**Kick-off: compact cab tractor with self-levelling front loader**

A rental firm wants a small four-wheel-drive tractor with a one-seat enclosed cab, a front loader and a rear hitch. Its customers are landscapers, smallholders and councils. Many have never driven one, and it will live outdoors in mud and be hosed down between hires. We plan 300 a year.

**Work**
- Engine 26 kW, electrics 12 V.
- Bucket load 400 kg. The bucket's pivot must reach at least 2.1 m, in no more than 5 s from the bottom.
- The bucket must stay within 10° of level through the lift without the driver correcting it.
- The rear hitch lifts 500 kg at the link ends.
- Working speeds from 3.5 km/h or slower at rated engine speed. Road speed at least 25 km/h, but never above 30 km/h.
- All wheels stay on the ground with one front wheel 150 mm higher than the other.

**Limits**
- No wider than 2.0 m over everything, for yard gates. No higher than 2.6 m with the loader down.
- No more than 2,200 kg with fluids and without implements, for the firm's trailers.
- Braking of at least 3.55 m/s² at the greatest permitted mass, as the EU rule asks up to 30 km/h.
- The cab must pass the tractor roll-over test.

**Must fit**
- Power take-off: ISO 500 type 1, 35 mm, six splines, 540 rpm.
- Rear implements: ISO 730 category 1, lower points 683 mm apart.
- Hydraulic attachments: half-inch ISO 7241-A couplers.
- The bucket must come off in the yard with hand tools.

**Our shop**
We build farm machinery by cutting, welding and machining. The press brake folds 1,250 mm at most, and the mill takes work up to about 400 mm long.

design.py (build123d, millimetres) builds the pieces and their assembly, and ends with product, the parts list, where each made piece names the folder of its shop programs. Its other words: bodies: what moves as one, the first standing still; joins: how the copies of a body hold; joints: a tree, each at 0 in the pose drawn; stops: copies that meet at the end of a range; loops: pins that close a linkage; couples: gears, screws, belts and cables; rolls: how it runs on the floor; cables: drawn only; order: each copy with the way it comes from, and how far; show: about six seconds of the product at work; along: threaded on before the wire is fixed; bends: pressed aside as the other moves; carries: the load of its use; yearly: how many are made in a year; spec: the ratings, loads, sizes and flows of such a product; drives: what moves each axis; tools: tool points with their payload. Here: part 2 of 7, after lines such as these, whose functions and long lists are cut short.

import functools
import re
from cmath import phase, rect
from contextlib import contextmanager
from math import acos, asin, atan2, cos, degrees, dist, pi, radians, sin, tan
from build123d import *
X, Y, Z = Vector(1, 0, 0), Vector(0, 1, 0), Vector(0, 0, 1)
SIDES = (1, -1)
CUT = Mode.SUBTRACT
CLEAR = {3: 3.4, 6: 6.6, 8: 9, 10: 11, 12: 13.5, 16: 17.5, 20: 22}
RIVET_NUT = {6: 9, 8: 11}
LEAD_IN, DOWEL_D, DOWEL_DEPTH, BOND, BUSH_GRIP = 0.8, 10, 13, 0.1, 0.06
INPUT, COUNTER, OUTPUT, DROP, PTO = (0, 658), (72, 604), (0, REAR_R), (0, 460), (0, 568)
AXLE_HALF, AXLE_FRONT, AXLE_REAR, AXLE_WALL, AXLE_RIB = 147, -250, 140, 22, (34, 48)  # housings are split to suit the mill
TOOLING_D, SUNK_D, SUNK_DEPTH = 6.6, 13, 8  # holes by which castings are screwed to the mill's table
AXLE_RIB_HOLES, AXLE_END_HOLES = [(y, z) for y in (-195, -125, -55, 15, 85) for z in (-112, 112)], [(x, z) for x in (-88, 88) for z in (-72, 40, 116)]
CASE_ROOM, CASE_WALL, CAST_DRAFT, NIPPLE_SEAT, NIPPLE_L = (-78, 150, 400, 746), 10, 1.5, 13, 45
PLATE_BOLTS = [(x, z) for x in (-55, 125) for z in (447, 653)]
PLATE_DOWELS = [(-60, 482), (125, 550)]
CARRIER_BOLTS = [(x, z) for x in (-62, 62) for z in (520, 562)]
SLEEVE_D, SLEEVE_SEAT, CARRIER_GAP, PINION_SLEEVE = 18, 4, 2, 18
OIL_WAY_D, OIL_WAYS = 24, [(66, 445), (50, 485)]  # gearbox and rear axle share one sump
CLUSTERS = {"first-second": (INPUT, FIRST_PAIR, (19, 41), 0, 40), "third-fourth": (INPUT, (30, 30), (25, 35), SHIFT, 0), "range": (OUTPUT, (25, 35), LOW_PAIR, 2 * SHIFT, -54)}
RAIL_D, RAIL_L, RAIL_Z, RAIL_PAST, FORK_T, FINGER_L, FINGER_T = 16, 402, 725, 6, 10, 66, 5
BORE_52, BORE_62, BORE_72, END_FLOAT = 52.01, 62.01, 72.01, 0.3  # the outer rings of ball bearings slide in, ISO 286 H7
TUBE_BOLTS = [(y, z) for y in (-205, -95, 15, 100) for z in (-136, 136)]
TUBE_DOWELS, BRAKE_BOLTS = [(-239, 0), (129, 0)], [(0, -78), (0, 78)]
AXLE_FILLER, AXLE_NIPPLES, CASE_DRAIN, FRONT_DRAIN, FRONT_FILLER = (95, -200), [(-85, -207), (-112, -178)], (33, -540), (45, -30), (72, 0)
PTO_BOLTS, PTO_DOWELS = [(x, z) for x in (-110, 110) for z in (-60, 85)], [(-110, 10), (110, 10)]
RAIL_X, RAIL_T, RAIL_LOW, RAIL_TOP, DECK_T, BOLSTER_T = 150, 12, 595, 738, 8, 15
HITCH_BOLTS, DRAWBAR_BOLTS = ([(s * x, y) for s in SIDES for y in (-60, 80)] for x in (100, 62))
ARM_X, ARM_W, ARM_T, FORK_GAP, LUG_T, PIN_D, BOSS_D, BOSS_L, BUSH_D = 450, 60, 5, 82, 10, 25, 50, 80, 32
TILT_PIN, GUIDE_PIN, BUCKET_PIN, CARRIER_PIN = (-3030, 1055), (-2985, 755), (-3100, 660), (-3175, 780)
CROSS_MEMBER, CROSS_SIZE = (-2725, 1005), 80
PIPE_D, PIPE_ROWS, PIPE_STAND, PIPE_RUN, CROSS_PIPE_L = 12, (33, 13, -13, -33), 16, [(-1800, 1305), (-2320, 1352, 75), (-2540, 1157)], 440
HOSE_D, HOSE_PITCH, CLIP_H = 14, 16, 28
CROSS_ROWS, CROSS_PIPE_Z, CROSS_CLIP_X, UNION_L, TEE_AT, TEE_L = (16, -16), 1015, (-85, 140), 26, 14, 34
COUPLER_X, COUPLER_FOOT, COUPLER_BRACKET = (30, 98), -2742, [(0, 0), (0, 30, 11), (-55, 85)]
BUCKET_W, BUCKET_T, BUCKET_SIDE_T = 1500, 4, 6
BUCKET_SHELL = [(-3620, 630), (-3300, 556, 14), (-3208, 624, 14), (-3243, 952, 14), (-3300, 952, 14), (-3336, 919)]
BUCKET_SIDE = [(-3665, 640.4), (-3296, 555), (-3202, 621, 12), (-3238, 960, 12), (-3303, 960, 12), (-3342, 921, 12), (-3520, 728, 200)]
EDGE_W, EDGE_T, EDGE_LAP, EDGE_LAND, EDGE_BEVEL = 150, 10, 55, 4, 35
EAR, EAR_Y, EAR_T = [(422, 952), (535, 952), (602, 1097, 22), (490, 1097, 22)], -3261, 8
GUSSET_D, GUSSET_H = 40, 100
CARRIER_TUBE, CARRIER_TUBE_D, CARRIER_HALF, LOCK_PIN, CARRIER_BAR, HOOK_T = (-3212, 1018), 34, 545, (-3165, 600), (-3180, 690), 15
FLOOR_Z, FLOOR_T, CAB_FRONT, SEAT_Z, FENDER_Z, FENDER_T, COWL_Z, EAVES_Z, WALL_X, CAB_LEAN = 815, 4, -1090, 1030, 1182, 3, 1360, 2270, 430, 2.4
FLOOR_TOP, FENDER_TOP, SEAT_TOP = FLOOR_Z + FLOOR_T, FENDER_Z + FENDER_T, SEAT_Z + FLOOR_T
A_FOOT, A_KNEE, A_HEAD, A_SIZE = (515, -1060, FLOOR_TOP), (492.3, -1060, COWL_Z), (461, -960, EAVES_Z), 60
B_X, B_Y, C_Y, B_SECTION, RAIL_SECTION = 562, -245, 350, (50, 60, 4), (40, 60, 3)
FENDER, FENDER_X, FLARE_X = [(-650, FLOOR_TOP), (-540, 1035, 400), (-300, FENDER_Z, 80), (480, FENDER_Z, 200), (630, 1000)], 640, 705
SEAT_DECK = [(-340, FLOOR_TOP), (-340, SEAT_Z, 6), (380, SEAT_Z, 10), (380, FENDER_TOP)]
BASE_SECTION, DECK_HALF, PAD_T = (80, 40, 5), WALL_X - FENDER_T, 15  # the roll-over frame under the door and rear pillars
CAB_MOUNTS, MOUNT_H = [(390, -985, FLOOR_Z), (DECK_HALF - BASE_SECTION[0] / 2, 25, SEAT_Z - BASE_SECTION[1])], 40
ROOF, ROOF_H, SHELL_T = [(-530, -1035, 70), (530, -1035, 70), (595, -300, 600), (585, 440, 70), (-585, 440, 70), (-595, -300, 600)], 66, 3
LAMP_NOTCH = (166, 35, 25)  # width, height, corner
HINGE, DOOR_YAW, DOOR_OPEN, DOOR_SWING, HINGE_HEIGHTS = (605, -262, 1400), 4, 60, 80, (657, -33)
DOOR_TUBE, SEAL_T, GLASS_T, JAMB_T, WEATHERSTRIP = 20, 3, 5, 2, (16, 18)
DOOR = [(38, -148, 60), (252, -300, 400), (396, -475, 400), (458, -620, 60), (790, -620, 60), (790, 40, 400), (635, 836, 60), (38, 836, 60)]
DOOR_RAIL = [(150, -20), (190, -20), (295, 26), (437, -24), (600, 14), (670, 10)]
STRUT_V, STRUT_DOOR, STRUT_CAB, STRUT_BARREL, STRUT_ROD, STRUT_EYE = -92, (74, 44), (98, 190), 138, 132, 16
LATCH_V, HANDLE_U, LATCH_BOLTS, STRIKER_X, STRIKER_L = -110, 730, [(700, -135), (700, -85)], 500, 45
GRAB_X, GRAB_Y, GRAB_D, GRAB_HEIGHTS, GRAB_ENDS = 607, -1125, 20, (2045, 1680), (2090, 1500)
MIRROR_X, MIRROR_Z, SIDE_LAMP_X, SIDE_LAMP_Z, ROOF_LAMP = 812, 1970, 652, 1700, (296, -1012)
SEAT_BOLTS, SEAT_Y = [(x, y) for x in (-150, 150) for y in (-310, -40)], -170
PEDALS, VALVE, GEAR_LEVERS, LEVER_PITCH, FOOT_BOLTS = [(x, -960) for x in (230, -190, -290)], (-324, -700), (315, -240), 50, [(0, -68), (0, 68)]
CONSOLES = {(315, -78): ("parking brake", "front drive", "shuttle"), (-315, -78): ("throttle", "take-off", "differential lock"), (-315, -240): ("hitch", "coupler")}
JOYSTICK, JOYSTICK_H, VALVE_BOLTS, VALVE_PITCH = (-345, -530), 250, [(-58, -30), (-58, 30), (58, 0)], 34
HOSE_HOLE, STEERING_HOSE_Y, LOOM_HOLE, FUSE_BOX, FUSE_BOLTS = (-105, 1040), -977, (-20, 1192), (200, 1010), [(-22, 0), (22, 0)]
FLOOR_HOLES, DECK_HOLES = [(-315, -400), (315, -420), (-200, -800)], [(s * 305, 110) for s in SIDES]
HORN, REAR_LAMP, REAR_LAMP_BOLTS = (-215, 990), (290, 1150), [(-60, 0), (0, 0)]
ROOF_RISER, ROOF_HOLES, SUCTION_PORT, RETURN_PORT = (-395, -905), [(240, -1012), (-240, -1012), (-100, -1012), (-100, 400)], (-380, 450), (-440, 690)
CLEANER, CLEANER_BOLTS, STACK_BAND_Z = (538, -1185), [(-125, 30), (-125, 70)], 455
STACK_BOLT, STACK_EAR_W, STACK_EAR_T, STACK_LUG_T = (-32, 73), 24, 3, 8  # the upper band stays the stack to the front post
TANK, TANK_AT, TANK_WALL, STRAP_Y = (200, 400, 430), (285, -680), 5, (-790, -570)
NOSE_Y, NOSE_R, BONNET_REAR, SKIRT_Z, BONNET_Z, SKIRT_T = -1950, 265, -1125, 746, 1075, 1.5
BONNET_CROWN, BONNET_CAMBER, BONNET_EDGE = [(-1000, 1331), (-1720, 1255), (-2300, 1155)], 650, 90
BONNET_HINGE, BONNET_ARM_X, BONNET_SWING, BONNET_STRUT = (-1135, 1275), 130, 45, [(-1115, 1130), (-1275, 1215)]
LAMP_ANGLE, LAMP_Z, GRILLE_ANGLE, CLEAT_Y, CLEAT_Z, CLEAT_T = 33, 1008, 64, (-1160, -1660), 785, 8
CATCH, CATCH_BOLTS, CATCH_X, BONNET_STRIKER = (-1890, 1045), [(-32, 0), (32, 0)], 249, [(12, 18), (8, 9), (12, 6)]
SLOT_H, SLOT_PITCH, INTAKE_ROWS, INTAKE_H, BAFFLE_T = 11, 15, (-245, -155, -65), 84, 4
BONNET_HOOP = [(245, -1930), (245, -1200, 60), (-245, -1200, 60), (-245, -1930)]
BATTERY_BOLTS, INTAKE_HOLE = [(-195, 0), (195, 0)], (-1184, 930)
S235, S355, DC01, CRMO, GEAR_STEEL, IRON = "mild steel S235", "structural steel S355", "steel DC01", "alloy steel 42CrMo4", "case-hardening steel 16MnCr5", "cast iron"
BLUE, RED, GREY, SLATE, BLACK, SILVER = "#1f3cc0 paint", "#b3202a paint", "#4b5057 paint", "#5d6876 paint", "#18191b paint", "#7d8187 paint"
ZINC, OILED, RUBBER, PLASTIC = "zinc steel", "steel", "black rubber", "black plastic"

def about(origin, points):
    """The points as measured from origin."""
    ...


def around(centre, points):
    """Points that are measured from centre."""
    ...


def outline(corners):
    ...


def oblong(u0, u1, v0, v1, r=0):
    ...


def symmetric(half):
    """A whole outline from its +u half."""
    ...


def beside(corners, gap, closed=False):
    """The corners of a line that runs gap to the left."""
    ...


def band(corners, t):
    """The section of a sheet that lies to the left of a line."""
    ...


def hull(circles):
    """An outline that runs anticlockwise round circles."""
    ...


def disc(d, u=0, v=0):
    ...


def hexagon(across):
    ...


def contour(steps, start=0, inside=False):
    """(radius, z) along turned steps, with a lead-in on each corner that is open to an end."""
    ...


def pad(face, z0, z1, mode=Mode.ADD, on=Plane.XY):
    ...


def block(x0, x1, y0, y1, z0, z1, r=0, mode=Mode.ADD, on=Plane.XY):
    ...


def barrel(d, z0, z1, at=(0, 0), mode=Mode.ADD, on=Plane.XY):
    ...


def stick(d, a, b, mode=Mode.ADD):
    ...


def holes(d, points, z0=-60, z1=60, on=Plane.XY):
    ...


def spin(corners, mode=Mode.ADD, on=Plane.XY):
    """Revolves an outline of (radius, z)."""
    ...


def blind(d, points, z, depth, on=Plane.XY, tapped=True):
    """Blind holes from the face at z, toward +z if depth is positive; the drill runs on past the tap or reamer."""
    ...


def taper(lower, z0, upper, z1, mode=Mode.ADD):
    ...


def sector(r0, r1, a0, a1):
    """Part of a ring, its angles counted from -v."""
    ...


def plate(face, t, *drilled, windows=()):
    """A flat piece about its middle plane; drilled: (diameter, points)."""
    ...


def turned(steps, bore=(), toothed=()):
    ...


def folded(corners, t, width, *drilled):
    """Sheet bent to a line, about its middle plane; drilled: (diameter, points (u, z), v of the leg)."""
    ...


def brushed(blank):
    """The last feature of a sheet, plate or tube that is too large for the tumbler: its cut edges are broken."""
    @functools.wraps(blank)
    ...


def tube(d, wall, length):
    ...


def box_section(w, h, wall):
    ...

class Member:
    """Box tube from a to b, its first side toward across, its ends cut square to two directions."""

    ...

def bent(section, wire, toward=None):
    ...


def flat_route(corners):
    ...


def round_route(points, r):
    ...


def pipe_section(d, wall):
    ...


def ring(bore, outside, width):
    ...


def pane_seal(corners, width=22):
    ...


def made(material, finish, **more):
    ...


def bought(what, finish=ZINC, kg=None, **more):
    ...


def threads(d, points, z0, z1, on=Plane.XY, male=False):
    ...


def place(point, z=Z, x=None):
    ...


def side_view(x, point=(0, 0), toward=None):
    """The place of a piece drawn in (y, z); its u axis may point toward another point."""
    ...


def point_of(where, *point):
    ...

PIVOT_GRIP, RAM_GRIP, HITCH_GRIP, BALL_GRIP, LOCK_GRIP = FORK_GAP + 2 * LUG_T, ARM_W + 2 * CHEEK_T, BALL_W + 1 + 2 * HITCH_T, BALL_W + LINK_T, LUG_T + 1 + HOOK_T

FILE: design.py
@bought("hose end with M12 stud", ZINC, 0.15, threads=threads(12, [(0, 0)], 0, -10, male=True))
def make_port_union():
    with BuildPart() as part:
        barrel(12, -10, 0)
        pad(hexagon(22), 0, 20)
        barrel(14, 20, 28)
        barrel(23, 28, 62)
    return part.part


@made(S355, BLACK)
@brushed
def make_carrier_cheek():
    edge = hull(about(BUCKET_PIN, [(*BUCKET_PIN, 38), (*CARRIER_TUBE, 27), (-3180, 650, 24), (*LOCK_PIN, 28)]))
    return plate(edge, LUG_T, (PIN_D, about(BUCKET_PIN, [BUCKET_PIN, CARRIER_PIN, LOCK_PIN])), (CARRIER_TUBE_D + 0.4, about(BUCKET_PIN, [CARRIER_TUBE])))


@made(S355, RED)
def make_carrier_tube():
    return tube(CARRIER_TUBE_D, 6, 2 * CARRIER_HALF)


@made(S355, GREY)
def make_carrier_end_stop():
    return plate(hull([(0, 0, 24), (0, 40, 14)]), LUG_T)


LOWER_BAR = Member((40, 40, 4), (PIVOT_GRIP / 2 - ARM_X, *CARRIER_BAR), (ARM_X - PIVOT_GRIP / 2, *CARRIER_BAR), Y)


@made(S355, BLACK)
def make_carrier_bar():
    return LOWER_BAR.solid()


SHELL, SHELL_W = about(BUCKET_PIN, BUCKET_SHELL), BUCKET_W / 2 - BUCKET_SIDE_T
EDGE_SECTION = [(0, 0), (EDGE_W, 0), (EDGE_W, EDGE_T), ((EDGE_T - EDGE_LAND) / tan(radians(EDGE_BEVEL)), EDGE_T), (0, EDGE_LAND)]
HEEL, CREST, BROW, LIP = (complex(*c[:2]) for c in beside(BUCKET_SHELL, BUCKET_T)[2:])
STRIP_START = LIP + (BROW - LIP) / 5
RAIL_STRIP = [(p.real, p.imag) for p in (STRIP_START, HEEL + (CREST - HEEL) * ((STRIP_START - HEEL) / (CREST - HEEL)).real)]


@made(S355, SLATE)
@brushed
def make_bucket_shell():
    return folded(SHELL, BUCKET_T, SHELL_W)  # two halves, as the brake is 1250 long


@made(S355, SLATE)
@brushed
def make_bucket_side():
    return plate(outline(about(BUCKET_PIN, BUCKET_SIDE)), BUCKET_SIDE_T)


@made("steel C45", SLATE)
@brushed
def make_cutting_edge():
    with BuildPart() as part:
        pad(outline(EDGE_SECTION), -BUCKET_W / 2, BUCKET_W / 2, on=Plane.XZ)
    return part.part


@made(S355, SLATE)
def make_bucket_rail_strip():
    return plate(outline(oblong(0, dist(*RAIL_STRIP) - 0.1, -SHELL_W, SHELL_W)), BUCKET_T)


@made(S355, SLATE)
def make_wear_strip():
    return plate(outline(oblong(0, 250, -30, 30, 8)), 8)


@made(S355, SLATE)
def make_bucket_ear():
    return plate(outline(about(EAR[0], EAR)), EAR_T)


@made(S355, SLATE)
def make_ear_gusset():
    with BuildPart() as part:
        barrel(GUSSET_D, 0, 2 * GUSSET_H)
        split(bisect_by=Plane(Pos(0, 0, GUSSET_H) * Rot(20, 0, 0)), keep=Keep.BOTTOM)
    return part.part


@made(S355, SLATE)
@brushed
def make_bucket_hook():
    (y, z), (heel, crest), r = CARRIER_TUBE, BUCKET_SHELL[2:4], CARRIER_TUBE_D / 2
    back = lambda height: (heel[0] + (crest[0] - heel[0]) * (height - heel[1]) / (crest[1] - heel[1]), height)
    spine = [back(935), back(640), (-3200, 565, 20), (-3130, 565, 20), (-3135, 625, 20), (-3200, 735, 40), (-3208, 850, 40), (y - r, 960, 20)]
    throat = [(y - r, z + r, r), (y + r, z + r, r), (y + r, z - 8), (y + r + 20, z - 8, 6), (y + r + 20, z + 48, 35), (EAR_Y + EAR_T / 2, z + 48), (EAR_Y + EAR_T / 2, 960), (-3241, 960)]
    return plate(outline(about(BUCKET_PIN, spine + throat)), HOOK_T, (PIN_D, about(BUCKET_PIN, [LOCK_PIN])))


def arm_pipe_route(row):
    return flat_route([(u, v, r and 45) for u, v, r in beside(about(PIPE_RUN[0], PIPE_RUN), PIPE_ROWS[row])])


@made(S235, GREY)
def make_lowering_pipe():
    return bent(pipe_section(PIPE_D, 1.5), arm_pipe_route(0))


@made(S235, GREY)
def make_raising_pipe():
    return bent(pipe_section(PIPE_D, 1.5), arm_pipe_route(1))


@made(S235, GREY)
def make_dumping_pipe():
    return bent(pipe_section(PIPE_D, 1.5), arm_pipe_route(2))


@made(S235, GREY)
def make_rollback_pipe():
    return bent(pipe_section(PIPE_D, 1.5), arm_pipe_route(3))


@made(S235, ZINC)
def make_cross_pipe():
    return tube(PIPE_D, 1.5, CROSS_PIPE_L)


def pipe_clip(rows, d=PIPE_D):
    with BuildPart() as part:
        block(-13, 13, min(rows) - d / 2 - 4, max(rows) + d / 2 + 4, 0, CLIP_H, 3)
        holes(d, [(v, PIPE_STAND) for v in rows], on=Plane.YZ)
        holes(CLEAR[8], [(0, 0)])
    return part.part


@bought("four-way pipe clip for 12 mm tube", ZINC, 0.08)
def make_pipe_clip():
    return pipe_clip(PIPE_ROWS)


@bought("twin pipe clip for 12 mm tube, DIN 3015-3", ZINC, 0.05)
def make_twin_pipe_clip():
    return pipe_clip(CROSS_ROWS)


@bought("twin clip for 14 mm hose, DIN 3015-3", PLASTIC, 0.05)
def make_hose_clip():
    return pipe_clip(CROSS_ROWS, HOSE_D)


@bought("cutting-ring union 12L, ISO 8434-1", kg=0.07)
def make_pipe_union():
    with BuildPart() as part:
        pad(hexagon(19), -14, 2)
        barrel(15, 2, 9)
        pad(hexagon(19), 9, UNION_L)
        barrel(PIPE_D, -14, 0, mode=CUT)
        barrel(9, 0, UNION_L, mode=CUT)
    return part.part


@bought("cutting-ring tee 12L, ISO 8434-1", kg=0.09)
def make_pipe_tee():
    with BuildPart() as part:
        add(make_pipe_union())
        barrel(15, 5, 18, (0, TEE_AT), on=Plane.YZ)
        barrel(19, 18, TEE_L, (0, TEE_AT), on=Plane.YZ)
        holes(8, [(0, TEE_AT)], 0, TEE_L, Plane.YZ)
    return part.part


@bought("cutting-ring elbow 12L, ISO 8434-1", kg=0.08)
def make_pipe_elbow():
    with BuildPart() as part:
        pad(hexagon(19), -14, 2)
        barrel(16, 2, TEE_AT + 9)
        barrel(14, 0, 18, (0, TEE_AT), on=Plane.YZ)
        barrel(19, 18, TEE_L, (0, TEE_AT), on=Plane.YZ)
        barrel(PIPE_D, -14, 0, mode=CUT)
        barrel(9, 0, TEE_AT + 5, mode=CUT)
        holes(8, [(0, TEE_AT)], 0, TEE_L, Plane.YZ)
    return part.part


BRACKET_PLACE = side_view(sum(COUPLER_X) / 2, (COUPLER_FOOT, CROSS_MEMBER[1] + CROSS_SIZE / 2))
BRACKET_WAY = (Vector(COUPLER_BRACKET[2]) - Vector(COUPLER_BRACKET[1][:2])).normalized()
COUPLER_SEATS = [place(Vector(*COUPLER_BRACKET[2], x - sum(COUPLER_X) / 2) - BRACKET_WAY * 24, Z.cross(BRACKET_WAY), Z) for x in COUPLER_X]


@made(S355, GREY)
def make_coupler_bracket():
    with BuildPart() as part:
        add(folded(COUPLER_BRACKET, ARM_T, COUPLER_X[1] - COUPLER_X[0] + 46))
        for seat in COUPLER_SEATS:
            holes(CLEAR[20], [(0, 0)], 0, ARM_T, Plane(seat))
    return part.part


COUPLER = "quick coupler 1/2 inch, ISO 7241-A, with dust cap"


@bought(COUPLER, kg=0.25, threads=threads(20, [(0, 0)], 0, -30, male=True))
def make_quick_coupler():
    with BuildPart() as part:
        barrel(PIPE_D, -45, -30)
        barrel(20, -30, 0)
        pad(hexagon(30), 0, 14)
        spin([(0, 14), *contour([(30, 12), (38, 8), (34, 4), (38, 8), (34, 4), (38, 10)], 14), (0, 60)])
    return part.part


@bought(COUPLER, "#e0b020 plastic", 0.02, material="TPE")
def make_dust_cap():
    with BuildPart() as part:
        barrel(36, 0, 14)
        barrel(10, 14, 26)
        add(Pos(0, 0, 20) * Rot(-45, 0, 0) * Solid.make_torus(34, 2.5, Plane((0, -34, 0))))
    return part.part


# ---------------------------------------------------------------- cab frame
CAB_UP, CAB_OUT = Vector(-sin(radians(CAB_LEAN)), 0, cos(radians(CAB_LEAN))), Vector(cos(radians(CAB_LEAN)), 0, sin(radians(CAB_LEAN)))
FRONT_POST = Member((A_SIZE, A_SIZE, 3), A_FOOT, A_KNEE, Y, Z, Z)
SCREEN_UP = Vector(0, A_HEAD[1] - A_KNEE[1], EAVES_Z - COWL_Z).normalized()
SCREEN_OUT = X.cross(SCREEN_UP)
A_PILLAR = Member((A_SIZE, A_SIZE, 3), A_KNEE, A_HEAD, SCREEN_OUT, Z, Z)
B_PILLAR, C_PILLAR = (Member(B_SECTION, (B_X, y, FENDER_TOP), Vector(B_X, y, FENDER_TOP) + CAB_UP * ((EAVES_Z - FENDER_TOP) / CAB_UP.Z), X, Z, Z) for y in (B_Y, C_Y))


def cross_rail(pillar, z, facing, inward, half_width):
    """A rail between a left and a right pillar, flush with the faces that look along facing."""
    middle = pillar.at_height(z) + facing * 10
    end = middle - X * (half_width / abs(inward.X))
    return Member(RAIL_SECTION, (-end.X, end.Y, end.Z), end, facing, Vector(-inward.X, inward.Y, inward.Z), inward)


COWL_RAIL = cross_rail(FRONT_POST, COWL_Z - 31, -Y, FRONT_POST.plane.y_dir, A_SIZE / 2)
FRONT_HEADER = cross_rail(A_PILLAR, EAVES_Z - 35, SCREEN_OUT, A_PILLAR.plane.y_dir, A_SIZE / 2)
REAR_HEADER, REAR_RAIL = (cross_rail(C_PILLAR, z, Y, CAB_OUT, B_SECTION[0] / 2) for z in (EAVES_Z - 30, FENDER_TOP + 30))
HEADER_ENDS = A_PILLAR.at_height(EAVES_Z - 30) + X * 10.1, B_PILLAR.at_height(EAVES_Z - 30) + Vector(3.25, -30)  # its outer face lies on the door jamb
HEADER_WAY = (HEADER_ENDS[1] - HEADER_ENDS[0]).normalized()
DOOR_HEADER = Member((60, 40, 3), HEADER_ENDS[0] - HEADER_WAY * (30 / HEADER_WAY.dot(SCREEN_OUT)), HEADER_ENDS[1], Z, SCREEN_OUT, Y)
BASE_W, BASE_H = BASE_SECTION[:2]
BASE_KNEE = Vector(DECK_HALF - BASE_H / 2, 0, FENDER_Z - BASE_H / 2)
BASE_POST = Member(BASE_SECTION, (BASE_KNEE.X, 0, SEAT_Z), BASE_KNEE, Y, Z, (X + Z).normalized())
OUTRIGGER = Member(BASE_SECTION, BASE_KNEE, (B_X + 38, 0, BASE_KNEE.Z), Y, (X + Z).normalized())
BASE_RAIL = Member(BASE_SECTION, *((CAB_MOUNTS[1][0], y, SEAT_Z - BASE_H / 2) for y in (B_Y - BASE_W / 2, C_Y + BASE_W / 2)), X)
BASE_BEAM = Member(BASE_SECTION, *((s * (BASE_W - DECK_HALF), B_Y, SEAT_Z - BASE_H / 2) for s in SIDES), Y)
BACK_BEAM = Member(BASE_SECTION, *((s * (BASE_H - DECK_HALF), C_Y - 4, SEAT_TOP + BASE_W / 2) for s in SIDES), Z)
SIDE_RAILS = [Member(RAIL_SECTION, B_PILLAR.at_height(z) + Y * 30 + CAB_OUT * 5, C_PILLAR.at_height(z) - Y * 30 + CAB_OUT * 5, CAB_OUT) for z in (FENDER_TOP + 31, EAVES_Z - 31.5)]
SCREEN = place(Vector(0, *A_KNEE[1:]) + SCREEN_OUT * (A_SIZE / 2), SCREEN_OUT, X)
BACKLIGHT = place((0, C_Y + 30, FENDER_TOP), Y, -X)
QUARTER = place(B_PILLAR.a + CAB_OUT * (B_SECTION[0] / 2), CAB_OUT, Y)
WIPERS, WIPER_BOLTS, WIPER_SWEEP = [SCREEN * Pos(10, 890), BACKLIGHT * Pos(0, 1062)], [(-62, 0), (62, 0)], 75
WINDSCREEN, REAR_WINDOW = symmetric([(476, 8, 20), (448, 866, 20)]), symmetric([(556, 35, 20), (514, 1040, 20)])
SIDE_WINDOW, FOOT_WINDOW = oblong(23, C_Y - B_Y - 5, 35, 1045, 20), [(315, 830, 15), (498, 830, 15), (480, 1320, 15), (315, 1320, 15)]
GRAB_FEET = [A_PILLAR.at_height(z) + SCREEN_OUT * (A_SIZE / 2) + X * 6 for z in GRAB_ENDS]
STRIKER = Vector(STRIKER_X, A_FOOT[1] + A_SIZE / 2, HINGE[2] + LATCH_V)


def door_place(opened):
    """The left door's frame: u along the door, v up its hinge line, z into the cab."""
    along = (-Y).rotate(Axis((0, 0, 0), CAB_UP), opened - DOOR_YAW)
    return place(HINGE, along.cross(CAB_UP), along)


HINGE_SEAT, HINGE_BOLTS = door_place(DOOR_YAW), [(-26, -22), (-26, 22)]
HINGE_REACH = (Vector(HINGE) - QUARTER.position).dot(CAB_OUT)


JAMB = Plane(door_place(0)).offset(26.6)  # the pillars' outer faces touch this plane
FLOOR_NUTS = [p for at in (*PEDALS, JOYSTICK) for p in around(at, FOOT_BOLTS)] + around(CLEANER, CLEANER_BOLTS)
DECK_NUTS = [p for at in (GEAR_LEVERS, *CONSOLES) for p in around(at, FOOT_BOLTS)]


def on_jamb(y, z):
    return Axis((0, y, z), X).intersect(JAMB)


@made(S355, BLACK)
@brushed
def make_cab_floor():
    half = [*((on_jamb(y, FLOOR_TOP).X, y) for y in (CAB_FRONT, FENDER[0][0] + 4)), (WALL_X, FENDER[0][0] + 4), (WALL_X, SEAT_DECK[0][0] + 8)]
    tongue = [(380, CAB_FRONT), (380, -1180, 10), (440, -1180, 10), (440, CAB_FRONT)]
    straps, mounts = [(TANK_AT[0] + s * STRAP_BOLT, y) for y in STRAP_Y for s in SIDES], [(s * CAB_MOUNTS[0][0], CAB_MOUNTS[0][1]) for s in SIDES]
    return plate(outline(symmetric(half) + tongue), FLOOR_T, (RIVET_NUT[8], FLOOR_NUTS), (CLEAR[8], straps + around(VALVE, VALVE_BOLTS)), (CLEAR[12], mounts), (60, FLOOR_HOLES))


SILL = Member((40, 50, 3), (520, CAB_FRONT + 2, FLOOR_Z - 25), (520, FENDER[0][0], FLOOR_Z - 25), X)
STEP, STEP_T, STEP_Y = [(-145, 0), (-145, -230, 15), (145, -230, 15), (145, 0)], 6, -880
STRAP_BOLT = TANK[0] / 2 + 24


@made(S235, BLACK)
def make_sill():
    return SILL.solid()


@made(S355, BLACK)
def make_cab_step():
    return folded(STEP, STEP_T, 90, (22, [(u, 0) for u in (-75, -25, 25, 75)], STEP[1][1]))


@made(S355, BLACK)
@brushed
def make_seat_deck():
    mounts, drilled = [(s * CAB_MOUNTS[1][0], CAB_MOUNTS[1][1]) for s in SIDES], [(RIVET_NUT[8], DECK_NUTS), (CLEAR[8], SEAT_BOLTS), (60, DECK_HOLES)]
    with BuildPart() as part:
        add(folded(SEAT_DECK, FLOOR_T, 2 * DECK_HALF, *((d, [(y, x) for x, y in points], SEAT_Z) for d, points in (*drilled, (CLEAR[12], mounts)))))
        for s in SIDES:
            for y in (B_Y, C_Y):  # notches for the base posts
                block(y - BASE_W / 2 - 0.2, y + BASE_W / 2 + 0.2, SEAT_Z - 1, FENDER_TOP, s * (DECK_HALF - BASE_H), s * WALL_X, mode=CUT)
            for d, points in ((CLEAR[6], REAR_LAMP_BOLTS), (16, [(-30, 0)])):
                holes(d, [(z, s * x) for x, z in around(REAR_LAMP, points)], C_Y, C_Y + 50, Plane.YZ)
    return part.part


@made(S355, BLACK)
def make_base_post():
    return BASE_POST.solid()


@made(S355, BLACK)
def make_outrigger():
    return OUTRIGGER.solid()

@made(S355, BLACK)
@brushed
def make_base_rail():
    return BASE_RAIL.solid(*((20, Vector(*CAB_MOUNTS[1][:2], BASE_RAIL.a.Z + s * BASE_H / 2), -Z * s) for s in SIDES))


@made(S355, BLACK)
def make_mount_sleeve():
    return tube(20, 3, BASE_H)


@made(S355, BLACK)
def make_base_beam():
    return BASE_BEAM.solid()


@made(S355, BLACK)
def make_back_beam():
    return BACK_BEAM.solid()


@made(S355, BLACK)
def make_post_foot():
    """Carries the front post across the floor to its mount."""
    (x, y, _), inner, back = CAB_MOUNTS[0], FRONT_POST.at_height(FLOOR_TOP + PAD_T).X - A_SIZE / 2 - 0.1, A_FOOT[1] + A_SIZE / 2
    edge = [(x - 35, y + 35, 25), (x - 35, y - 35, 25), (inner - 40, CAB_FRONT + 8, 10), (inner, CAB_FRONT + 8), (inner, back), (inner + 50, back), (inner + 50, y + 35, 25)]
    return plate(outline(about((x, y), edge)), PAD_T, (CLEAR[12], [(0, 0)]))


@made(S235, BLACK)
@brushed
def make_wheel_arch_wall():
    notches = [outline(oblong(y - BASE_W / 2 - 0.2, y + BASE_W / 2 + 0.2, FENDER_Z - BASE_H - 0.2, FENDER_Z + 20, 10)) for y in (B_Y, C_Y)]
    return plate(outline([*FENDER, (-200, 1000, 60), (-300, FLOOR_TOP)]), FENDER_T, windows=notches)


@made(S235, BLUE)
@brushed
def make_fender():
    return folded(FENDER, FENDER_T, FENDER_X - WALL_X + FENDER_T)


@made(S235, BLACK)
@brushed
def make_fender_flare():
    return folded(FENDER, 2, FLARE_X - FENDER_X)


@made(S235, BLACK)
def make_front_post():
    return FRONT_POST.solid()


@made(S235, BLACK)
def make_left_screen_pillar():
    return A_PILLAR.solid(*((GRAB_D, foot, -SCREEN_OUT) for foot in GRAB_FEET))


def mirrored(piece, plane):
    with BuildPart() as part:
        add(piece)
        mirror(about=plane, mode=Mode.REPLACE)
    return part.part


@made(S235, BLACK)
def make_right_screen_pillar():
    return mirrored(make_left_screen_pillar(), Plane.XZ)


@made(S235, BLACK)
def make_left_door_pillar():
    return B_PILLAR.solid(*((RIVET_NUT[8], point_of(HINGE_SEAT, u, v + height, HINGE_REACH), -CAB_OUT) for height in HINGE_HEIGHTS for u, v in HINGE_BOLTS))


@made(S235, BLACK)
def make_right_door_pillar():
    return mirrored(make_left_door_pillar(), Plane.XZ)


@made(S235, BLACK)
def make_rear_pillar():
    return C_PILLAR.solid()


@made(S235, BLACK)
def make_cowl_rail():
    return COWL_RAIL.solid()


@made(S235, BLACK)
def make_front_header():
    return FRONT_HEADER.solid(*((RIVET_NUT[6], point_of(WIPERS[0], *p), -SCREEN_OUT) for p in WIPER_BOLTS))


@made(S235, BLACK)
def make_rear_header():
    return REAR_HEADER.solid(*((RIVET_NUT[6], point_of(WIPERS[1], *p), -Y) for p in WIPER_BOLTS))


@made(S235, BLACK)
def make_rear_rail():
    return REAR_RAIL.solid()


@made(S235, BLACK)
def make_left_door_header():
    return DOOR_HEADER.solid()


@made(S235, BLACK)
def make_right_door_header():
    return mirrored(make_left_door_header(), Plane.XZ)


@made(S235, BLACK)
def make_side_rail():
    return SIDE_RAILS[0].solid()


@made(S235, BLACK)
@brushed
def make_bulkhead():
    edge = symmetric([(370, FLOOR_Z), (370, FLOOR_TOP), (510, FLOOR_TOP), (488, COWL_Z - 8)])
    lights = [outline([(s * u, v, 25) for u, v, _ in beside(FOOT_WINDOW, 20, True)]) for s in SIDES]
    return plate(outline(edge), 2, (44, [HOSE_HOLE, LOOM_HOLE]), (CLEAR[6], around(FUSE_BOX, FUSE_BOLTS) + around(HORN, FUSE_BOLTS)), windows=lights)


VISOR = (108, -900)


@made(S235, BLACK)
@brushed
def make_roof_deck():
    return plate(outline(beside(ROOF, -1, True)), 2, (CLEAR[8], [VISOR, *((s * ROOF_LAMP[0], ROOF_LAMP[1]) for s in SIDES)]), (16, ROOF_HOLES), (30, [ROOF_RISER]),
                 windows=[outline(oblong(-390, 390, -840, 280, 60))])


@made("ABS", "#8d9092 plastic")
def make_roof_liner():
    return plate(outline(oblong(-420, 420, -870, 310, 60)), 3)


def roof_form(inset=0.0, below=0):
    """The roof as a solid, or with inset the room under it: drafted sides, a rounded edge and a raised panel."""
    with BuildPart() as part:
        lean = tan(radians(10))
        taper(outline(beside(ROOF, inset - below * lean, True)), -below, outline(beside(ROOF, inset + (ROOF_H - inset) * lean, True)), ROOF_H - inset)
        fillet(part.edges().group_by(Axis.Z)[-1], 30 - inset)
        panel = oblong(-370, 370, -965, 360, 110)
        taper(outline(beside(panel, inset * 0.2, True)), ROOF_H - inset, outline(beside(panel, 48 + inset * 0.2, True)), ROOF_H + 20 - inset)
        fillet(part.edges().group_by(Axis.Z)[-1], 50 - inset)
        fillet(part.faces().filter_by(Axis.Z).sort_by(Axis.Z)[-2].inner_wires()[0].edges(), 50 + inset)
    return part.part


@made("ASA", "#1f4cc0 plastic")
def make_roof():
    width, height, r = LAMP_NOTCH
    with BuildPart() as part:
        add(roof_form())
        add(roof_form(SHELL_T, 1), mode=CUT)
        for x in (s * ROOF_LAMP[0] for s in SIDES):
            pad(hull([(x + k * (width / 2 - r), height - r, r) for k in SIDES]), 1000, 1050, CUT, Plane.XZ)
    return part.part


# ---------------------------------------------------------------- glazing and doors
def glass(kg):
    return bought(f"toughened glass 5 mm, cut to size, {kg} kg", "clear", kg, material="glass")


@glass(9.8)
def make_windscreen():
    return plate(outline(WINDSCREEN), GLASS_T)


@glass(13.4)
def make_rear_window():
    return plate(outline(REAR_WINDOW), GLASS_T)


@glass(6.9)
def make_side_window():
    return plate(outline(SIDE_WINDOW), GLASS_T)


@glass(1.1)
def make_foot_window():
    return plate(outline(FOOT_WINDOW), GLASS_T)


DOOR_EDGE = [(u, v, 35 if r < 100 else r) for u, v, r in beside(DOOR, -18, True)]


@glass(11.5)
def make_door_glass():
    return plate(outline(beside(DOOR_EDGE, 4, True)), GLASS_T, (22, [(HANDLE_U, LATCH_V)]))


@made("rubber EPDM", RUBBER)
def make_windscreen_seal():
    return pane_seal(WINDSCREEN, 42)


@made("rubber EPDM", RUBBER)
def make_rear_window_seal():
    return pane_seal(REAR_WINDOW)


@made("rubber EPDM", RUBBER)
def make_side_window_seal():
    return pane_seal(SIDE_WINDOW)


@made("rubber EPDM", RUBBER)
def make_foot_window_seal():
    return pane_seal(FOOT_WINDOW)


@made("rubber EPDM", RUBBER)
def make_door_seal():
    return plate(outline(DOOR_EDGE), SEAL_T, windows=[outline(beside(DOOR, 18, True))])


@made(S235, BLACK)
@brushed
def make_door_jamb():
    """A flat flange all round the doorway, for the weatherstrip."""
    flat = lambda y, z, r=0: (*tuple(JAMB.to_local_coords(on_jamb(y, z)))[:2], r)
    arch, front = [flat(*corner) for corner in beside(FENDER, FENDER_T + 0.15)[2::-1]], flat(CAB_FRONT + 6, COWL_Z)
    rear, top, floor = flat(B_Y - 22, FENDER_TOP + 0.15), flat(A_HEAD[1] - 24, EAVES_Z - 1), arch[-1][1]
    edge = [rear, *arch, (arch[-1][0], floor - 5), (431, floor - 5), (453, -630, 70), (front[0], -630, 20), front, top, flat(B_Y - 22, EAVES_Z - 1)]
    doorway = beside([*DOOR[:3], (445, floor - 10, 60), (DOOR[4][0], floor - 10, 60), *DOOR[5:]], DOOR_TUBE / 2, True)
    return plate(outline(edge), JAMB_T, windows=[outline(doorway), *(outline(oblong(0, 11, v - 37, v + 37)) for v in HINGE_HEIGHTS)])


SPONGE = "hollow EPDM sponge weatherstrip 16 x 18, self-adhesive"


@bought(SPONGE, RUBBER, 0.35, material="foam")
def make_left_weatherstrip():
    width, height = WEATHERSTRIP  # drawn free; the shut door presses it in by a fifth
    with BuildPart() as part:
        add(plate(outline(beside(DOOR, -width / 2, True)), height, windows=[outline(beside(DOOR, width / 2, True))]))
        for v in HINGE_HEIGHTS:  # drawn pressed in where the hinges cross it
            block(0, 60, v - 43, v + 43, -height, 6.5 - height / 2, mode=CUT)
    return part.part


@bought(SPONGE, RUBBER, 0.35, material="foam")
def make_right_weatherstrip():
    return mirrored(make_left_weatherstrip(), Plane.XY)


@made("ASA", PLASTIC)
def make_cowl_trim():
    return plate(outline(symmetric([(335, -20, 5), (335, 20, 10), (265, 72, 30)])), 4)


def door_route():
    """The door's hoop, with its butt joint in the middle of the rear edge."""
    return flat_route([(DOOR[0][0], 299.5), *DOOR, (DOOR[0][0], 300.5)])


@made(S235, BLACK)
def make_door_frame():
    return bent(box_section(DOOR_TUBE, DOOR_TUBE, 2), door_route(), X)


@made(S235, BLACK)
def make_door_rail():
    return bent(pipe_section(16, 2), round_route(DOOR_RAIL, 40))


@made(S235, BLACK)
def make_latch_plate():
    return plate(outline([(640, 25, 8), (640, -120, 8), (672, -120), (672, -255, 25), (798, -255), (798, -30), (700, -30), (700, 25, 8)]), 3, (CLEAR[8], LATCH_BOLTS), (CLEAR[12], [(HANDLE_U, LATCH_V)]))


@bought("cab door rotary latch with handle", PLASTIC, 0.5, threads=threads(8, about((0, LATCH_V), LATCH_BOLTS), 0, 16) + threads(12, [(HANDLE_U, 0)], 0, 15))
def make_door_latch():
    reach = Plane(door_place(0)).to_local_coords(STRIKER + Y * STRIKER_L)
    floor = reach.Z - (750 - reach.X) * tan(radians(DOOR_YAW)) - 6.03 - DOOR_TUBE / 2 - 3
    with BuildPart() as part:
        block(685, 750, -42, 42, 0, floor + 18, 6)
        block(715, 751, -14, 14, floor, floor + 18, mode=CUT)
        block(640, 690, -9, 9, floor + 8, floor + 16, 4)
        holes(8, about((0, LATCH_V), LATCH_BOLTS), 0, 17)
        holes(12, [(HANDLE_U, 0)], 0, 16)
    return part.part


@bought("outside push-button door handle with lock, on an M12 stem", PLASTIC, 0.2, threads=threads(12, [(0, 0)], -3, -15, male=True))
def make_door_handle():
    glass_face = DOOR_TUBE + SEAL_T + GLASS_T  # it lies behind the latch plate
    with BuildPart() as part:
        barrel(12, -15, 0)
        barrel(20, 0, glass_face)
        pad(hull([(0, 0, 20), (-45, 0, 14)]), glass_face, glass_face + 30)
        block(-60, -20, -20, 20, glass_face + 4, glass_face + 22, mode=CUT)
        barrel(20, glass_face, glass_face + 36)
    return part.part


@made(S235, BLACK)
def make_door_striker():
    return tube(12, 0, STRIKER_L)


DOOR_HINGE = "steel cab door hinge, bolt-on base and weld-on leaf"


@bought(DOOR_HINGE, BLACK, 0.4, material=S235)
def make_hinge_base():
    with BuildPart() as part:
        block(-38, 8, -36, 36, HINGE_REACH - 6, HINGE_REACH, 4)
        for v in (-36, 20.2):
            pad(hull([(0, 0, 11), (0, HINGE_REACH - 8, 7)]), v, v + 15.8, on=Plane.XZ)
        barrel(10, -30, 30, on=Plane.XZ)
        holes(CLEAR[8], HINGE_BOLTS)
    return part.part


@bought(DOOR_HINGE, BLACK, 0.4, material=S235)
def make_hinge_leaf():
    with BuildPart() as part:
        pad(outline([(24, -42, 6), (175, -26, 20), (175, 26, 20), (24, 42, 6)]), DOOR_TUBE / 2, DOOR_TUBE / 2 + 3)
        pad(hull([(0, 0, 11), (22, 8, 5)]), -20, 20, on=Plane.XZ)
        holes(10.1, [(0, 0)], on=Plane.XZ)
    return part.part


GAS_STRUT = "friction gas strut 500 N, stroke 111"


@bought(GAS_STRUT, BLACK, 0.1)
def make_strut_barrel():
    with BuildPart() as part:
        barrel(18, 0.1 - STRUT_EYE / 2, STRUT_EYE / 2 - 0.1, on=Plane.YZ)
        barrel(7, 0, 12)
        barrel(15, 12, STRUT_BARREL)
        barrel(12, 14, STRUT_BARREL - 5, mode=CUT)
        barrel(6.1, 14, STRUT_BARREL, mode=CUT)
        holes(10.1, [(0, 0)], on=Plane.YZ)
    return part.part


@bought(GAS_STRUT, "chrome", 0.04)
def make_strut_rod():
    with BuildPart() as part:
        barrel(18, 0.1 - STRUT_EYE / 2, STRUT_EYE / 2 - 0.1, on=Plane.YZ)
        barrel(6, 0, STRUT_ROD)
        barrel(11.9, STRUT_ROD - 6.3, STRUT_ROD)
        holes(10.1, [(0, 0)], on=Plane.YZ)
    return part.part


STRUT_FOOT = point_of(door_place(0), STRUT_CAB[0], STRUT_V, STRUT_CAB[1])


@made(S235, BLACK)
def make_door_strut_lug():
    u = DOOR[0][0] + DOOR_TUBE / 2
    return plate(outline([(u, -8), (u + 34, -8, 10), (STRUT_DOOR[0] + 13, STRUT_DOOR[1] + 13, 10), (STRUT_DOOR[0] - 12, STRUT_DOOR[1] + 13, 10), (u, 8)]), 6, (8, [STRUT_DOOR]))


@made(S235, BLACK)
def make_pillar_strut_lug():
    foot, face = Plane(HINGE_SEAT).to_local_coords(STRUT_FOOT), HINGE[1] - B_Y + 30
    edge = [(face, HINGE_REACH + 10), (face + 24, HINGE_REACH + 10, 4), (foot.X + 20, foot.Z + 8, 10), (foot.X - 6, foot.Z + 18, 10), (face - 20, HINGE_REACH + 66, 10), (face - 20, HINGE_REACH + 50.2), (face, HINGE_REACH + 50.2)]
    return plate(outline(edge), 6, (8, [(foot.X, foot.Z)]))


# ---------------------------------------------------------------- cab fittings
def grab_route(s=1):
    top, low = GRAB_FEET
    points = [top - SCREEN_OUT * 40, top + SCREEN_OUT * 22, *(Vector(GRAB_X, GRAB_Y, z) for z in GRAB_HEIGHTS), low + SCREEN_OUT * 36, low - SCREEN_OUT * 40]
    return round_route([(s * (p - top).X, (p - top).Y, (p - top).Z) for p in points], 40)


@made(S235, BLACK)
def make_left_grab_rail():
    return bent(pipe_section(GRAB_D, 2.5), grab_route())


@made(S235, BLACK)
def make_right_grab_rail():
    return mirrored(make_left_grab_rail(), Plane.YZ)


@made(S235, BLACK)
def make_mirror_arm():
    return tube(16, 0, MIRROR_X + 20 - GRAB_X - GRAB_D / 2)


@bought("outside mirror 230 x 125 with clip for a 16 mm arm", PLASTIC, 0.55)
def make_mirror():
    with BuildPart() as part:
        block(-62, 62, -115, 115, -44, -12, 26)
        fillet(part.edges().group_by(Axis.Z)[-1], 12)
        block(-18, 18, -38, 16, -12, 14, 6)
        holes(16, [(0, 0)], on=Plane.YZ)
        block(-56, 56, -109, 109, -44, -41, 21, CUT)
    return part.part


@made(S235, BLACK)
def make_lamp_tab():
    reach, r = SIDE_LAMP_X - GRAB_X, GRAB_D / 2
    return plate(outline(oblong(3, reach + 18, -16, 16, 2)), 4, (CLEAR[8], [(reach, 0)]), windows=[disc(2 * r + 0.2)])


SIDE_LAMP = "indicator and position lamp 12 V 21 W + 5 W"


@bought(SIDE_LAMP, "#d5d8d6 plastic", 0.15, threads=threads(8, [(0, 0)], 0, 16))
def make_position_lamp():
    with BuildPart() as part:
        block(-33, 33, -30, 30, 0, 66, 12)
        barrel(8, 0, 17, mode=CUT)
    return part.part


@bought(SIDE_LAMP, "#e8650c plastic", 0.1)
def make_indicator_lens():
    with BuildPart() as part:
        block(-34, 34, -31, 31, 66, 164, 12)
        fillet(part.edges().group_by(Axis.Z)[-1], 6)
    return part.part


WORK_LAMP = "work lamp 12 V 55 W"


@bought(WORK_LAMP, PLASTIC, 0.4, threads=threads(8, [(0, 0)], 0, -18))
def make_work_lamp():
    with BuildPart() as part:
        block(-76, 76, -84, 4, 32, 80, 10, on=Plane.XZ)
        block(-14, 14, -34, 9, -22, 0, 4)
        barrel(8, -19, 0, mode=CUT)
    return part.part


@bought(WORK_LAMP, "#dfe2e2 plastic", 0.1)
def make_work_lamp_lens():
    with BuildPart() as part:
        block(-69, 69, -77, -3, 80, 86, 8, on=Plane.XZ)
        fillet(part.edges().group_by(Axis.Y)[0], 4)
    return part.part


WIPER = "wiper gear motor 12 V 30 W with twin arm and blade"


@bought(WIPER, PLASTIC, 0.4)
def make_wiper_motor():
    with BuildPart() as part:
        block(-72, 72, -13, 13, 0, 4, 6)
        block(-42, 42, -17, 17, 0, 22, 8)
        holes(10.1, [(0, 0)], 4, 22)
        holes(CLEAR[6], WIPER_BOLTS)
    return part.part


@bought(WIPER, BLACK, 0.3)
def make_wiper_arm():
    tip = (-368, -335)  # the twin arm is drawn rigid
    with BuildPart() as part:
        barrel(10, 4, 24)
        pad(hull([(0, 0, 11), (20, -38, 7)]), 23, 30)
        pad(hull([(0, 0, 6), (*tip, 5)]), 24, 29)
        pad(hull([(20, -38, 6), (tip[0] + 30, tip[1] - 10, 5)]), 24, 29)
        block(tip[0] - 8, tip[0] + 40, tip[1] - 18, tip[1] + 6, 18, 30, 4)
        block(tip[0] - 5, tip[0] + 5, tip[1] - 220, tip[1] + 220, SEAL_T + GLASS_T + 0.3, 20)
    return part.part


@bought("sun visor on a stem", "#3a3d40 plastic", 0.3, threads=threads(8, [(0, 0)], 0, -18))
def make_sun_visor():
    with BuildPart() as part:
        barrel(18, -140, 0)
        block(-80, 80, -345, -130, -6, 6, 12, on=Plane.XZ)
        barrel(8, -19, 0, mode=CUT)
    return part.part


WINDOW_BAR = [(-390, 0), (-390, -70), (-470, -170), (-500, -400), (500, -400), (470, -170), (390, -70), (390, 0)]


@made(S235, BLACK)
def make_rear_window_bar():
    return bent(pipe_section(GRAB_D, 2.5), round_route(WINDOW_BAR, 40))


AIR_CLEANER = "oil-bath air cleaner with stack, band clamps and rain cap"


@bought(AIR_CLEANER, BLACK, 5)
def make_air_cleaner():
    with BuildPart() as part:
        spin([(0, -185), (72, -185, 20), (72, -75), (88, -75, 4), (88, -55, 4), (82, -55), (82, 62, 18), (34, 62), (34, 95), (46, 105), (46, 480), (56, 480), (56, 505), (0, 505)])
        block(-74, 74, -66, 66, 505, 530, 12)
        block(-82, 82, -72, 72, 530, 586, 10)
        block(-145, -60, 10, 88, 0, 6, 8)
        stick(50, (-60, -25, 32), (-105, -25, 32))
        holes(CLEAR[8], CLEANER_BOLTS, 0, 6)
    return part.part


def band_clamp(d):
    with BuildPart() as part:
        add(ring(d, d + 3, 22))
        barrel(12, -18, 18, (d / 2 + 6.5, 11), on=Plane.XZ)
    return part.part


@bought(AIR_CLEANER, kg=0.05)
def make_neck_band():
    return band_clamp(68)


@bought(AIR_CLEANER, kg=0.09)
def make_stack_band():
    (x, y), half = STACK_BOLT, STACK_EAR_W / 2
    with BuildPart() as part:
        block(x - half, x + half, 0, y + half, 0, STACK_EAR_T, 6)
        barrel(94, 0, STACK_EAR_T, mode=CUT)
        holes(CLEAR[8], [STACK_BOLT])
        add(band_clamp(92))
    return part.part


@made(S235, BLACK)
def make_stack_lug():
    reach, half = CAB_FRONT - CLEANER[1] - STACK_BOLT[1], STACK_EAR_W / 2
    return plate(outline(symmetric([(half, -half, 9), (half, reach)])), STACK_LUG_T, (8, [(0, 0)]))


@bought(AIR_CLEANER, kg=0.04)
def make_toggle_clip():
    return plate(outline([(72, -125), (84, -120, 4), (96, -78, 4), (96, -35, 4), (82, -35), (82, -48), (89, -48), (89, -78), (72, -100)]), 20)


# ---------------------------------------------------------------- bonnet, about the centre of the nose
BONNET_L, LENS_R = BONNET_REAR - NOSE_Y, NOSE_R + SKIRT_T
SKIRT = [(-NOSE_R, BONNET_L), (-NOSE_R, -NOSE_R, NOSE_R), (NOSE_R, -NOSE_R, NOSE_R), (NOSE_R, BONNET_L)]
GRILLE_END = (LENS_R * sin(radians(GRILLE_ANGLE)), -LENS_R * cos(radians(GRILLE_ANGLE)))
GRILLE = [(-GRILLE_END[0], GRILLE_END[1]), (0, -LENS_R / cos(radians(GRILLE_ANGLE)), LENS_R), GRILLE_END]
LAMP_BOLT_ANGLES, RIM_PLATE_T = (-19, 19), 3


def nose_plan(r, length):
    return Face(Wire([Edge.make_three_point_arc((-r, 0), (0, -r), (r, 0)), *Wire.make_polygon([(r, 0), (r, length), (-r, length), (-r, 0)], close=False).edges()]))


def nose_block(r0, z0, r1, z1, length):
    """A drafted body, round in front."""
    revolve(Plane.XZ.location * outline([(0, z0), (-r0, z0), (-r1, z1), (0, z1)]), Axis.Z, 180)
    pad(outline([(-r0, z0), (r0, z0), (r1, z1), (-r1, z1)]), -length, 0, on=Plane.XZ)


def bonnet_form(inset=0.0, past=0):
    """The bonnet top as a solid, or with inset the room under it: crowned both ways, with a rolled shoulder."""
    crown = Edge.make_three_point_arc(*((0, *p) for p in about((NOSE_Y, BONNET_Z + RIM_PLATE_T), BONNET_CROWN)))
    centre, top, lean = crown.arc_center, crown.radius - inset, tan(radians(4))
    drop = BONNET_CAMBER - inset - ((BONNET_CAMBER - inset) ** 2 - 300 ** 2) ** 0.5
    camber = Wire([Edge.make_three_point_arc((-300, top - drop), (0, top), (300, top - drop)), *Wire.make_polygon([(300, top - drop), (300, top + 300), (-300, top + 300), (-300, top - drop)], close=False).edges()])
    with BuildPart() as part:
        nose_block(NOSE_R - inset + past * lean, -past, NOSE_R - inset - 300 * lean, 300, BONNET_L + past)
        revolve(Pos(centre) * Plane.XZ.location * Face(camber), Axis(centre, X), 25, mode=CUT)
        roof = part.faces().sort_by(Axis.Z)[-1]
        fillet([e for e in roof.edges() if e.center().Y < BONNET_L - 1], BONNET_EDGE - inset)
    return part.part


@made("ASA", "#1f3cc0 plastic")
def make_bonnet_top():
    with BuildPart() as part:
        add(bonnet_form())
        add(bonnet_form(SHELL_T, 2), mode=CUT)
    return part.part


def chin_form(inset=0.0, past=0):
    """The bowl under the nose, drawn upside down."""
    lean, depth = tan(radians(10)), 135
    with BuildPart() as part:
        nose_block(NOSE_R - 8 - inset + past * lean, -past, NOSE_R - 8 - inset - (depth - inset) * lean, depth - inset, 6 + past)
        fillet([e for e in part.edges().group_by(Axis.Z)[-1] if e.center().Y < 6 + past - 1], 50 - inset)
    return part.part


@made("ASA", "#1f3cc0 plastic")
def make_bonnet_chin():
    with BuildPart() as part:
        add(chin_form())
        add(chin_form(SHELL_T, 2), mode=CUT)
    return part.part


def nose_openings(r):
    """Headlamp openings with their screw holes, cut square to a sheet round the nose."""
    for s in SIDES:
        pad(sector(r - 10, r + 10, s * LAMP_ANGLE - 15, s * LAMP_ANGLE + 15), -36, 36, CUT)
        for angle in LAMP_BOLT_ANGLES:
            pad(sector(r - 10, r + 10, s * LAMP_ANGLE + angle - 0.8, s * LAMP_ANGLE + angle + 0.8), -3.5, 3.5, CUT)


@made(DC01, BLUE)
@brushed
def make_bonnet_skirt():
    with BuildPart() as part:
        pad(band(SKIRT, SKIRT_T), SKIRT_Z - LAMP_Z, BONNET_Z - LAMP_Z)
        nose_openings(NOSE_R)
        pad(sector(NOSE_R - 10, NOSE_R + 10, -26, 26), -200, -76, CUT)
        for z in INTAKE_ROWS:  # intakes ahead of the radiator
            extrude([Pos(0, 0, z) * sector(NOSE_R - 10, NOSE_R + 10, s * a, s * (a + 3)) for s in SIDES for a in range(69, 89, 4)], INTAKE_H, Z, mode=CUT)
            for y in range(4, 99, 19):
                block(-300, 300, y, y + 15, z, z + INTAKE_H, mode=CUT)
        for k in range(6):  # side vents, beyond a finger's reach of the fan belt
            block(380 + 50 * k, 400 + 50 * k, -130, 10, -300, 300, 9, CUT, Plane.YZ)
        holes(56, about((NOSE_Y, LAMP_Z), [INTAKE_HOLE]), 0, 300, Plane.YZ)
        for d, points in ((20, [CATCH]), (CLEAR[6], around(CATCH, CATCH_BOLTS))):
            holes(d, about((NOSE_Y, LAMP_Z), points), 0, 300, Plane.YZ)
        holes(CLEAR[8], [(y - NOSE_Y, CLEAT_Z - LAMP_Z) for y in CLEAT_Y], -300, 300, Plane.YZ)
    return part.part


@made(DC01, "#2a2c30 paint")
@brushed
def make_grille():
    with BuildPart() as part:
        pad(sector(NOSE_R, NOSE_R + SKIRT_T, -GRILLE_ANGLE, GRILLE_ANGLE), -64, BONNET_Z - LAMP_Z - 1)
        pad(sector(NOSE_R, NOSE_R + SKIRT_T, -30, 30), -215, -64)
        nose_openings(NOSE_R)
        for z in range(-196, -80, SLOT_PITCH):
            for a0, a1 in ((-25, -1.5), (1.5, 25)):
                pad(sector(NOSE_R - 10, NOSE_R + 10, a0, a1), z, z + SLOT_H, CUT)
    return part.part


HEADLAMP = "headlamp 12 V 55 W with indicator"
LAMP_THREADS = [t for a in LAMP_BOLT_ANGLES for t in threads(6, [(0, 0)], LENS_R, LENS_R + 11, Plane(Rot(0, 0, a) * Plane.XZ.location))]
LENS = [(-122, -45, 12), (50, -56), (50, 54), (-98, 54, 12)]
AMBER = [(50, -56), (100, -38, 60), (126, 20, 30), (120, 54, 10), (50, 54)]


def lens(corners):
    with BuildPart() as part:
        pad(sector(LENS_R, LENS_R + 13, -35, 35), -70, 70)
        pad(outline(corners), 0, 400, Mode.INTERSECT, Plane.XZ)
        for angle in LAMP_BOLT_ANGLES:
            barrel(6, LENS_R - 1, LENS_R + 11.5, mode=CUT, on=Plane(Rot(0, 0, angle) * Plane.XZ.location))
    return part.part


@bought(HEADLAMP + ", left", "#cfd3d4 plastic", 0.5, threads=LAMP_THREADS[:1])
def make_left_headlamp():
    with BuildPart() as part:
        add(lens(LENS))
        block(-55, 45, -32, 32, LENS_R - 45, LENS_R + 3, 25, on=Plane.XZ)
    return part.part


@bought(HEADLAMP + ", left", "#d9781c plastic", 0.1, threads=LAMP_THREADS[1:])
def make_left_headlamp_indicator():
    return lens(AMBER)


@bought(HEADLAMP + ", right", "#cfd3d4 plastic", 0.5, threads=LAMP_THREADS[:1])
def make_right_headlamp():
    return mirrored(make_left_headlamp(), Plane.XY)


@bought(HEADLAMP + ", right", "#d9781c plastic", 0.1, threads=LAMP_THREADS[1:])
def make_right_headlamp_indicator():
    return mirrored(make_left_headlamp_indicator(), Plane.XY)


@made(S235, BLUE)
@brushed
def make_bonnet_rim():
    return plate(nose_plan(NOSE_R + 0.5, BONNET_L), RIM_PLATE_T, windows=[nose_plan(NOSE_R - 24, BONNET_L - 70)])


@made(S235, BLUE)
def make_bonnet_hoop():
    return bent(box_section(DOOR_TUBE, DOOR_TUBE, 2), flat_route(BONNET_HOOP), X)


@made(S235, BLUE)
def make_bonnet_striker():
    return turned(BONNET_STRIKER)


@bought("push-button bonnet slam latch", ZINC, 0.25, threads=threads(6, CATCH_BOLTS, 0, -13))
def make_bonnet_latch():
    with BuildPart() as part:
        block(-42, 42, -18, 18, -28, 0, 4)
        barrel(18, 0, 5)
        block(-20, 20, -8, 18, -23, -6, mode=CUT)
        holes(6, CATCH_BOLTS, -14, 0)
    return part.part


@made(S235, BLUE)
def make_bonnet_arm():
    foot = BONNET_Z + RIM_PLATE_T
    edge = [(-1190, foot), (-1140, foot), (-1150, 1200, 20), (-1112, 1290, 14), (-1160, 1285, 20), (-1295, 1222, 9), (-1280, 1198, 9), (-1190, 1190, 20)]
    return plate(outline(about(BONNET_HINGE, edge)), 6, (8.2, [(0, 0)]), (8, about(BONNET_HINGE, BONNET_STRUT[1:])))


@made(S235, BLACK)
@brushed
def make_bonnet_hinge_lug():
    wall = CAB_FRONT - 2 - BONNET_HINGE[0]  # a rib that stiffens the bulkhead from the floor to the cowl rail
    edge = [(-13, -13, 12), (10, -50, 20), (10, -150, 20), (wall - 15, -450), (wall, -450), (wall, 60), (wall - 10, 60), (wall - 10, 2, 4), (-13, 15, 12)]
    return plate(outline(edge), 6, (6, [(0, 0)]), (16, [(wall - 15, LOOM_HOLE[1] - BONNET_HINGE[1])]))


@made(S235, BLACK)
def make_bonnet_strut_lug():
    return plate(outline([(-10, -10, 9), (CAB_FRONT - 2 - BONNET_STRUT[0][0], -16), (CAB_FRONT - 2 - BONNET_STRUT[0][0], 10), (-10, 10, 9)]), 6, (8, [(0, 0)]))


CLEAT = [(RAIL_X, RAIL_TOP), (NOSE_R - SKIRT_T, RAIL_TOP, 18), (NOSE_R - SKIRT_T, CLEAT_Z + 18)]


@made(S235, BLACK)
def make_skirt_cleat():
    with BuildPart() as part:
        add(folded(about(CLEAT[0], CLEAT), CLEAT_T, 40))
        holes(8, [(CLEAT_Z - RAIL_TOP, 0)], 50, 200, Plane.YZ)
    return part.part


# ---------------------------------------------------------------- transmission castings
DRAFT = tan(radians(CAST_DRAFT))
A, B, C, D, P = about(OUTPUT, [INPUT, COUNTER, OUTPUT, DROP, PTO])  # shaft centres, measured from the axle line
RAILS = about(OUTPUT, [(c[4], RAIL_Z) for c in CLUSTERS.values()])

def axle_room(past=0):
    """What the core of the axle housing keeps free."""
    with BuildPart() as part:
        block(AXLE_FRONT + AXLE_WALL, AXLE_REAR - AXLE_WALL, AXLE_WALL - AXLE_HALF, AXLE_HALF - AXLE_WALL, -AXLE_HALF - past, AXLE_HALF + past, 12, on=Plane.YZ)
        barrel(50, AXLE_WALL - AXLE_REAR, -AXLE_FRONT - AXLE_WALL, A, on=Plane.XZ)
        for s in SIDES:  # ribs along floor and ceiling
            block(*AXLE_RIB, AXLE_FRONT, AXLE_REAR, s * 100, s * AXLE_HALF, mode=CUT)
    return part.part


@made(IRON, BLACK)
def make_axle_housing():
    front, rear = -AXLE_FRONT, -AXLE_REAR
    with BuildPart() as part:
        block(-AXLE_HALF, AXLE_HALF, AXLE_FRONT, AXLE_REAR, -AXLE_HALF, AXLE_HALF)
        add(axle_room(), mode=CUT)
        holes(44, [A, C], front - 25, front, Plane.XZ)
        holes(12, about(OUTPUT, PLATE_BOLTS), front - 25, front, Plane.XZ)
        holes(SLEEVE_D, about(OUTPUT, CARRIER_BOLTS), front - 25, front, Plane.XZ)
        holes(OIL_WAY_D, about(OUTPUT, OIL_WAYS), front - 25, front, Plane.XZ)
        blind(DOWEL_D, about(OUTPUT, PLATE_DOWELS), front, -DOWEL_DEPTH, Plane.XZ, False)
        holes(BORE_52, [A, P], rear, rear + 15, Plane.XZ)
        holes(44, [A, P], rear, rear + 25, Plane.XZ)
        holes(12, PTO_BOLTS, rear, rear + 25, Plane.XZ)
        blind(DOWEL_D, PTO_DOWELS, rear, DOWEL_DEPTH, Plane.XZ, False)
        holes(16, HITCH_BOLTS + AXLE_NIPPLES, 0, AXLE_HALF)
        holes(16, [*DRAWBAR_BOLTS, AXLE_FILLER], -AXLE_HALF, 0)
        holes(20, [AXLE_FILLER], 0, AXLE_HALF)
        holes(TOOLING_D, AXLE_RIB_HOLES, 30, 50, Plane.YZ)
        holes(TOOLING_D, AXLE_END_HOLES, rear, front, Plane.XZ)
        for end, way in ((front, -1), (rear, 1)):
            for x, z in AXLE_END_HOLES:
                spin([(0, 0), (SUNK_D / 2, 0), (SUNK_D / 2, SUNK_DEPTH), (0, SUNK_DEPTH + 0.3 * SUNK_D)], CUT, Plane((x, -end, z), z_dir=-Y * way))
        for s in SIDES:
            blind(12, TUBE_BOLTS, s * AXLE_HALF, -s * 24, Plane.YZ)
            blind(DOWEL_D, TUBE_DOWELS, s * AXLE_HALF, -s * DOWEL_DEPTH, Plane.YZ, False)
    return part.part


def pedestal(corners, z0, z1):
    taper(outline(corners), z0, outline(beside(corners, abs(z1 - z0) * DRAFT, True)), z1)
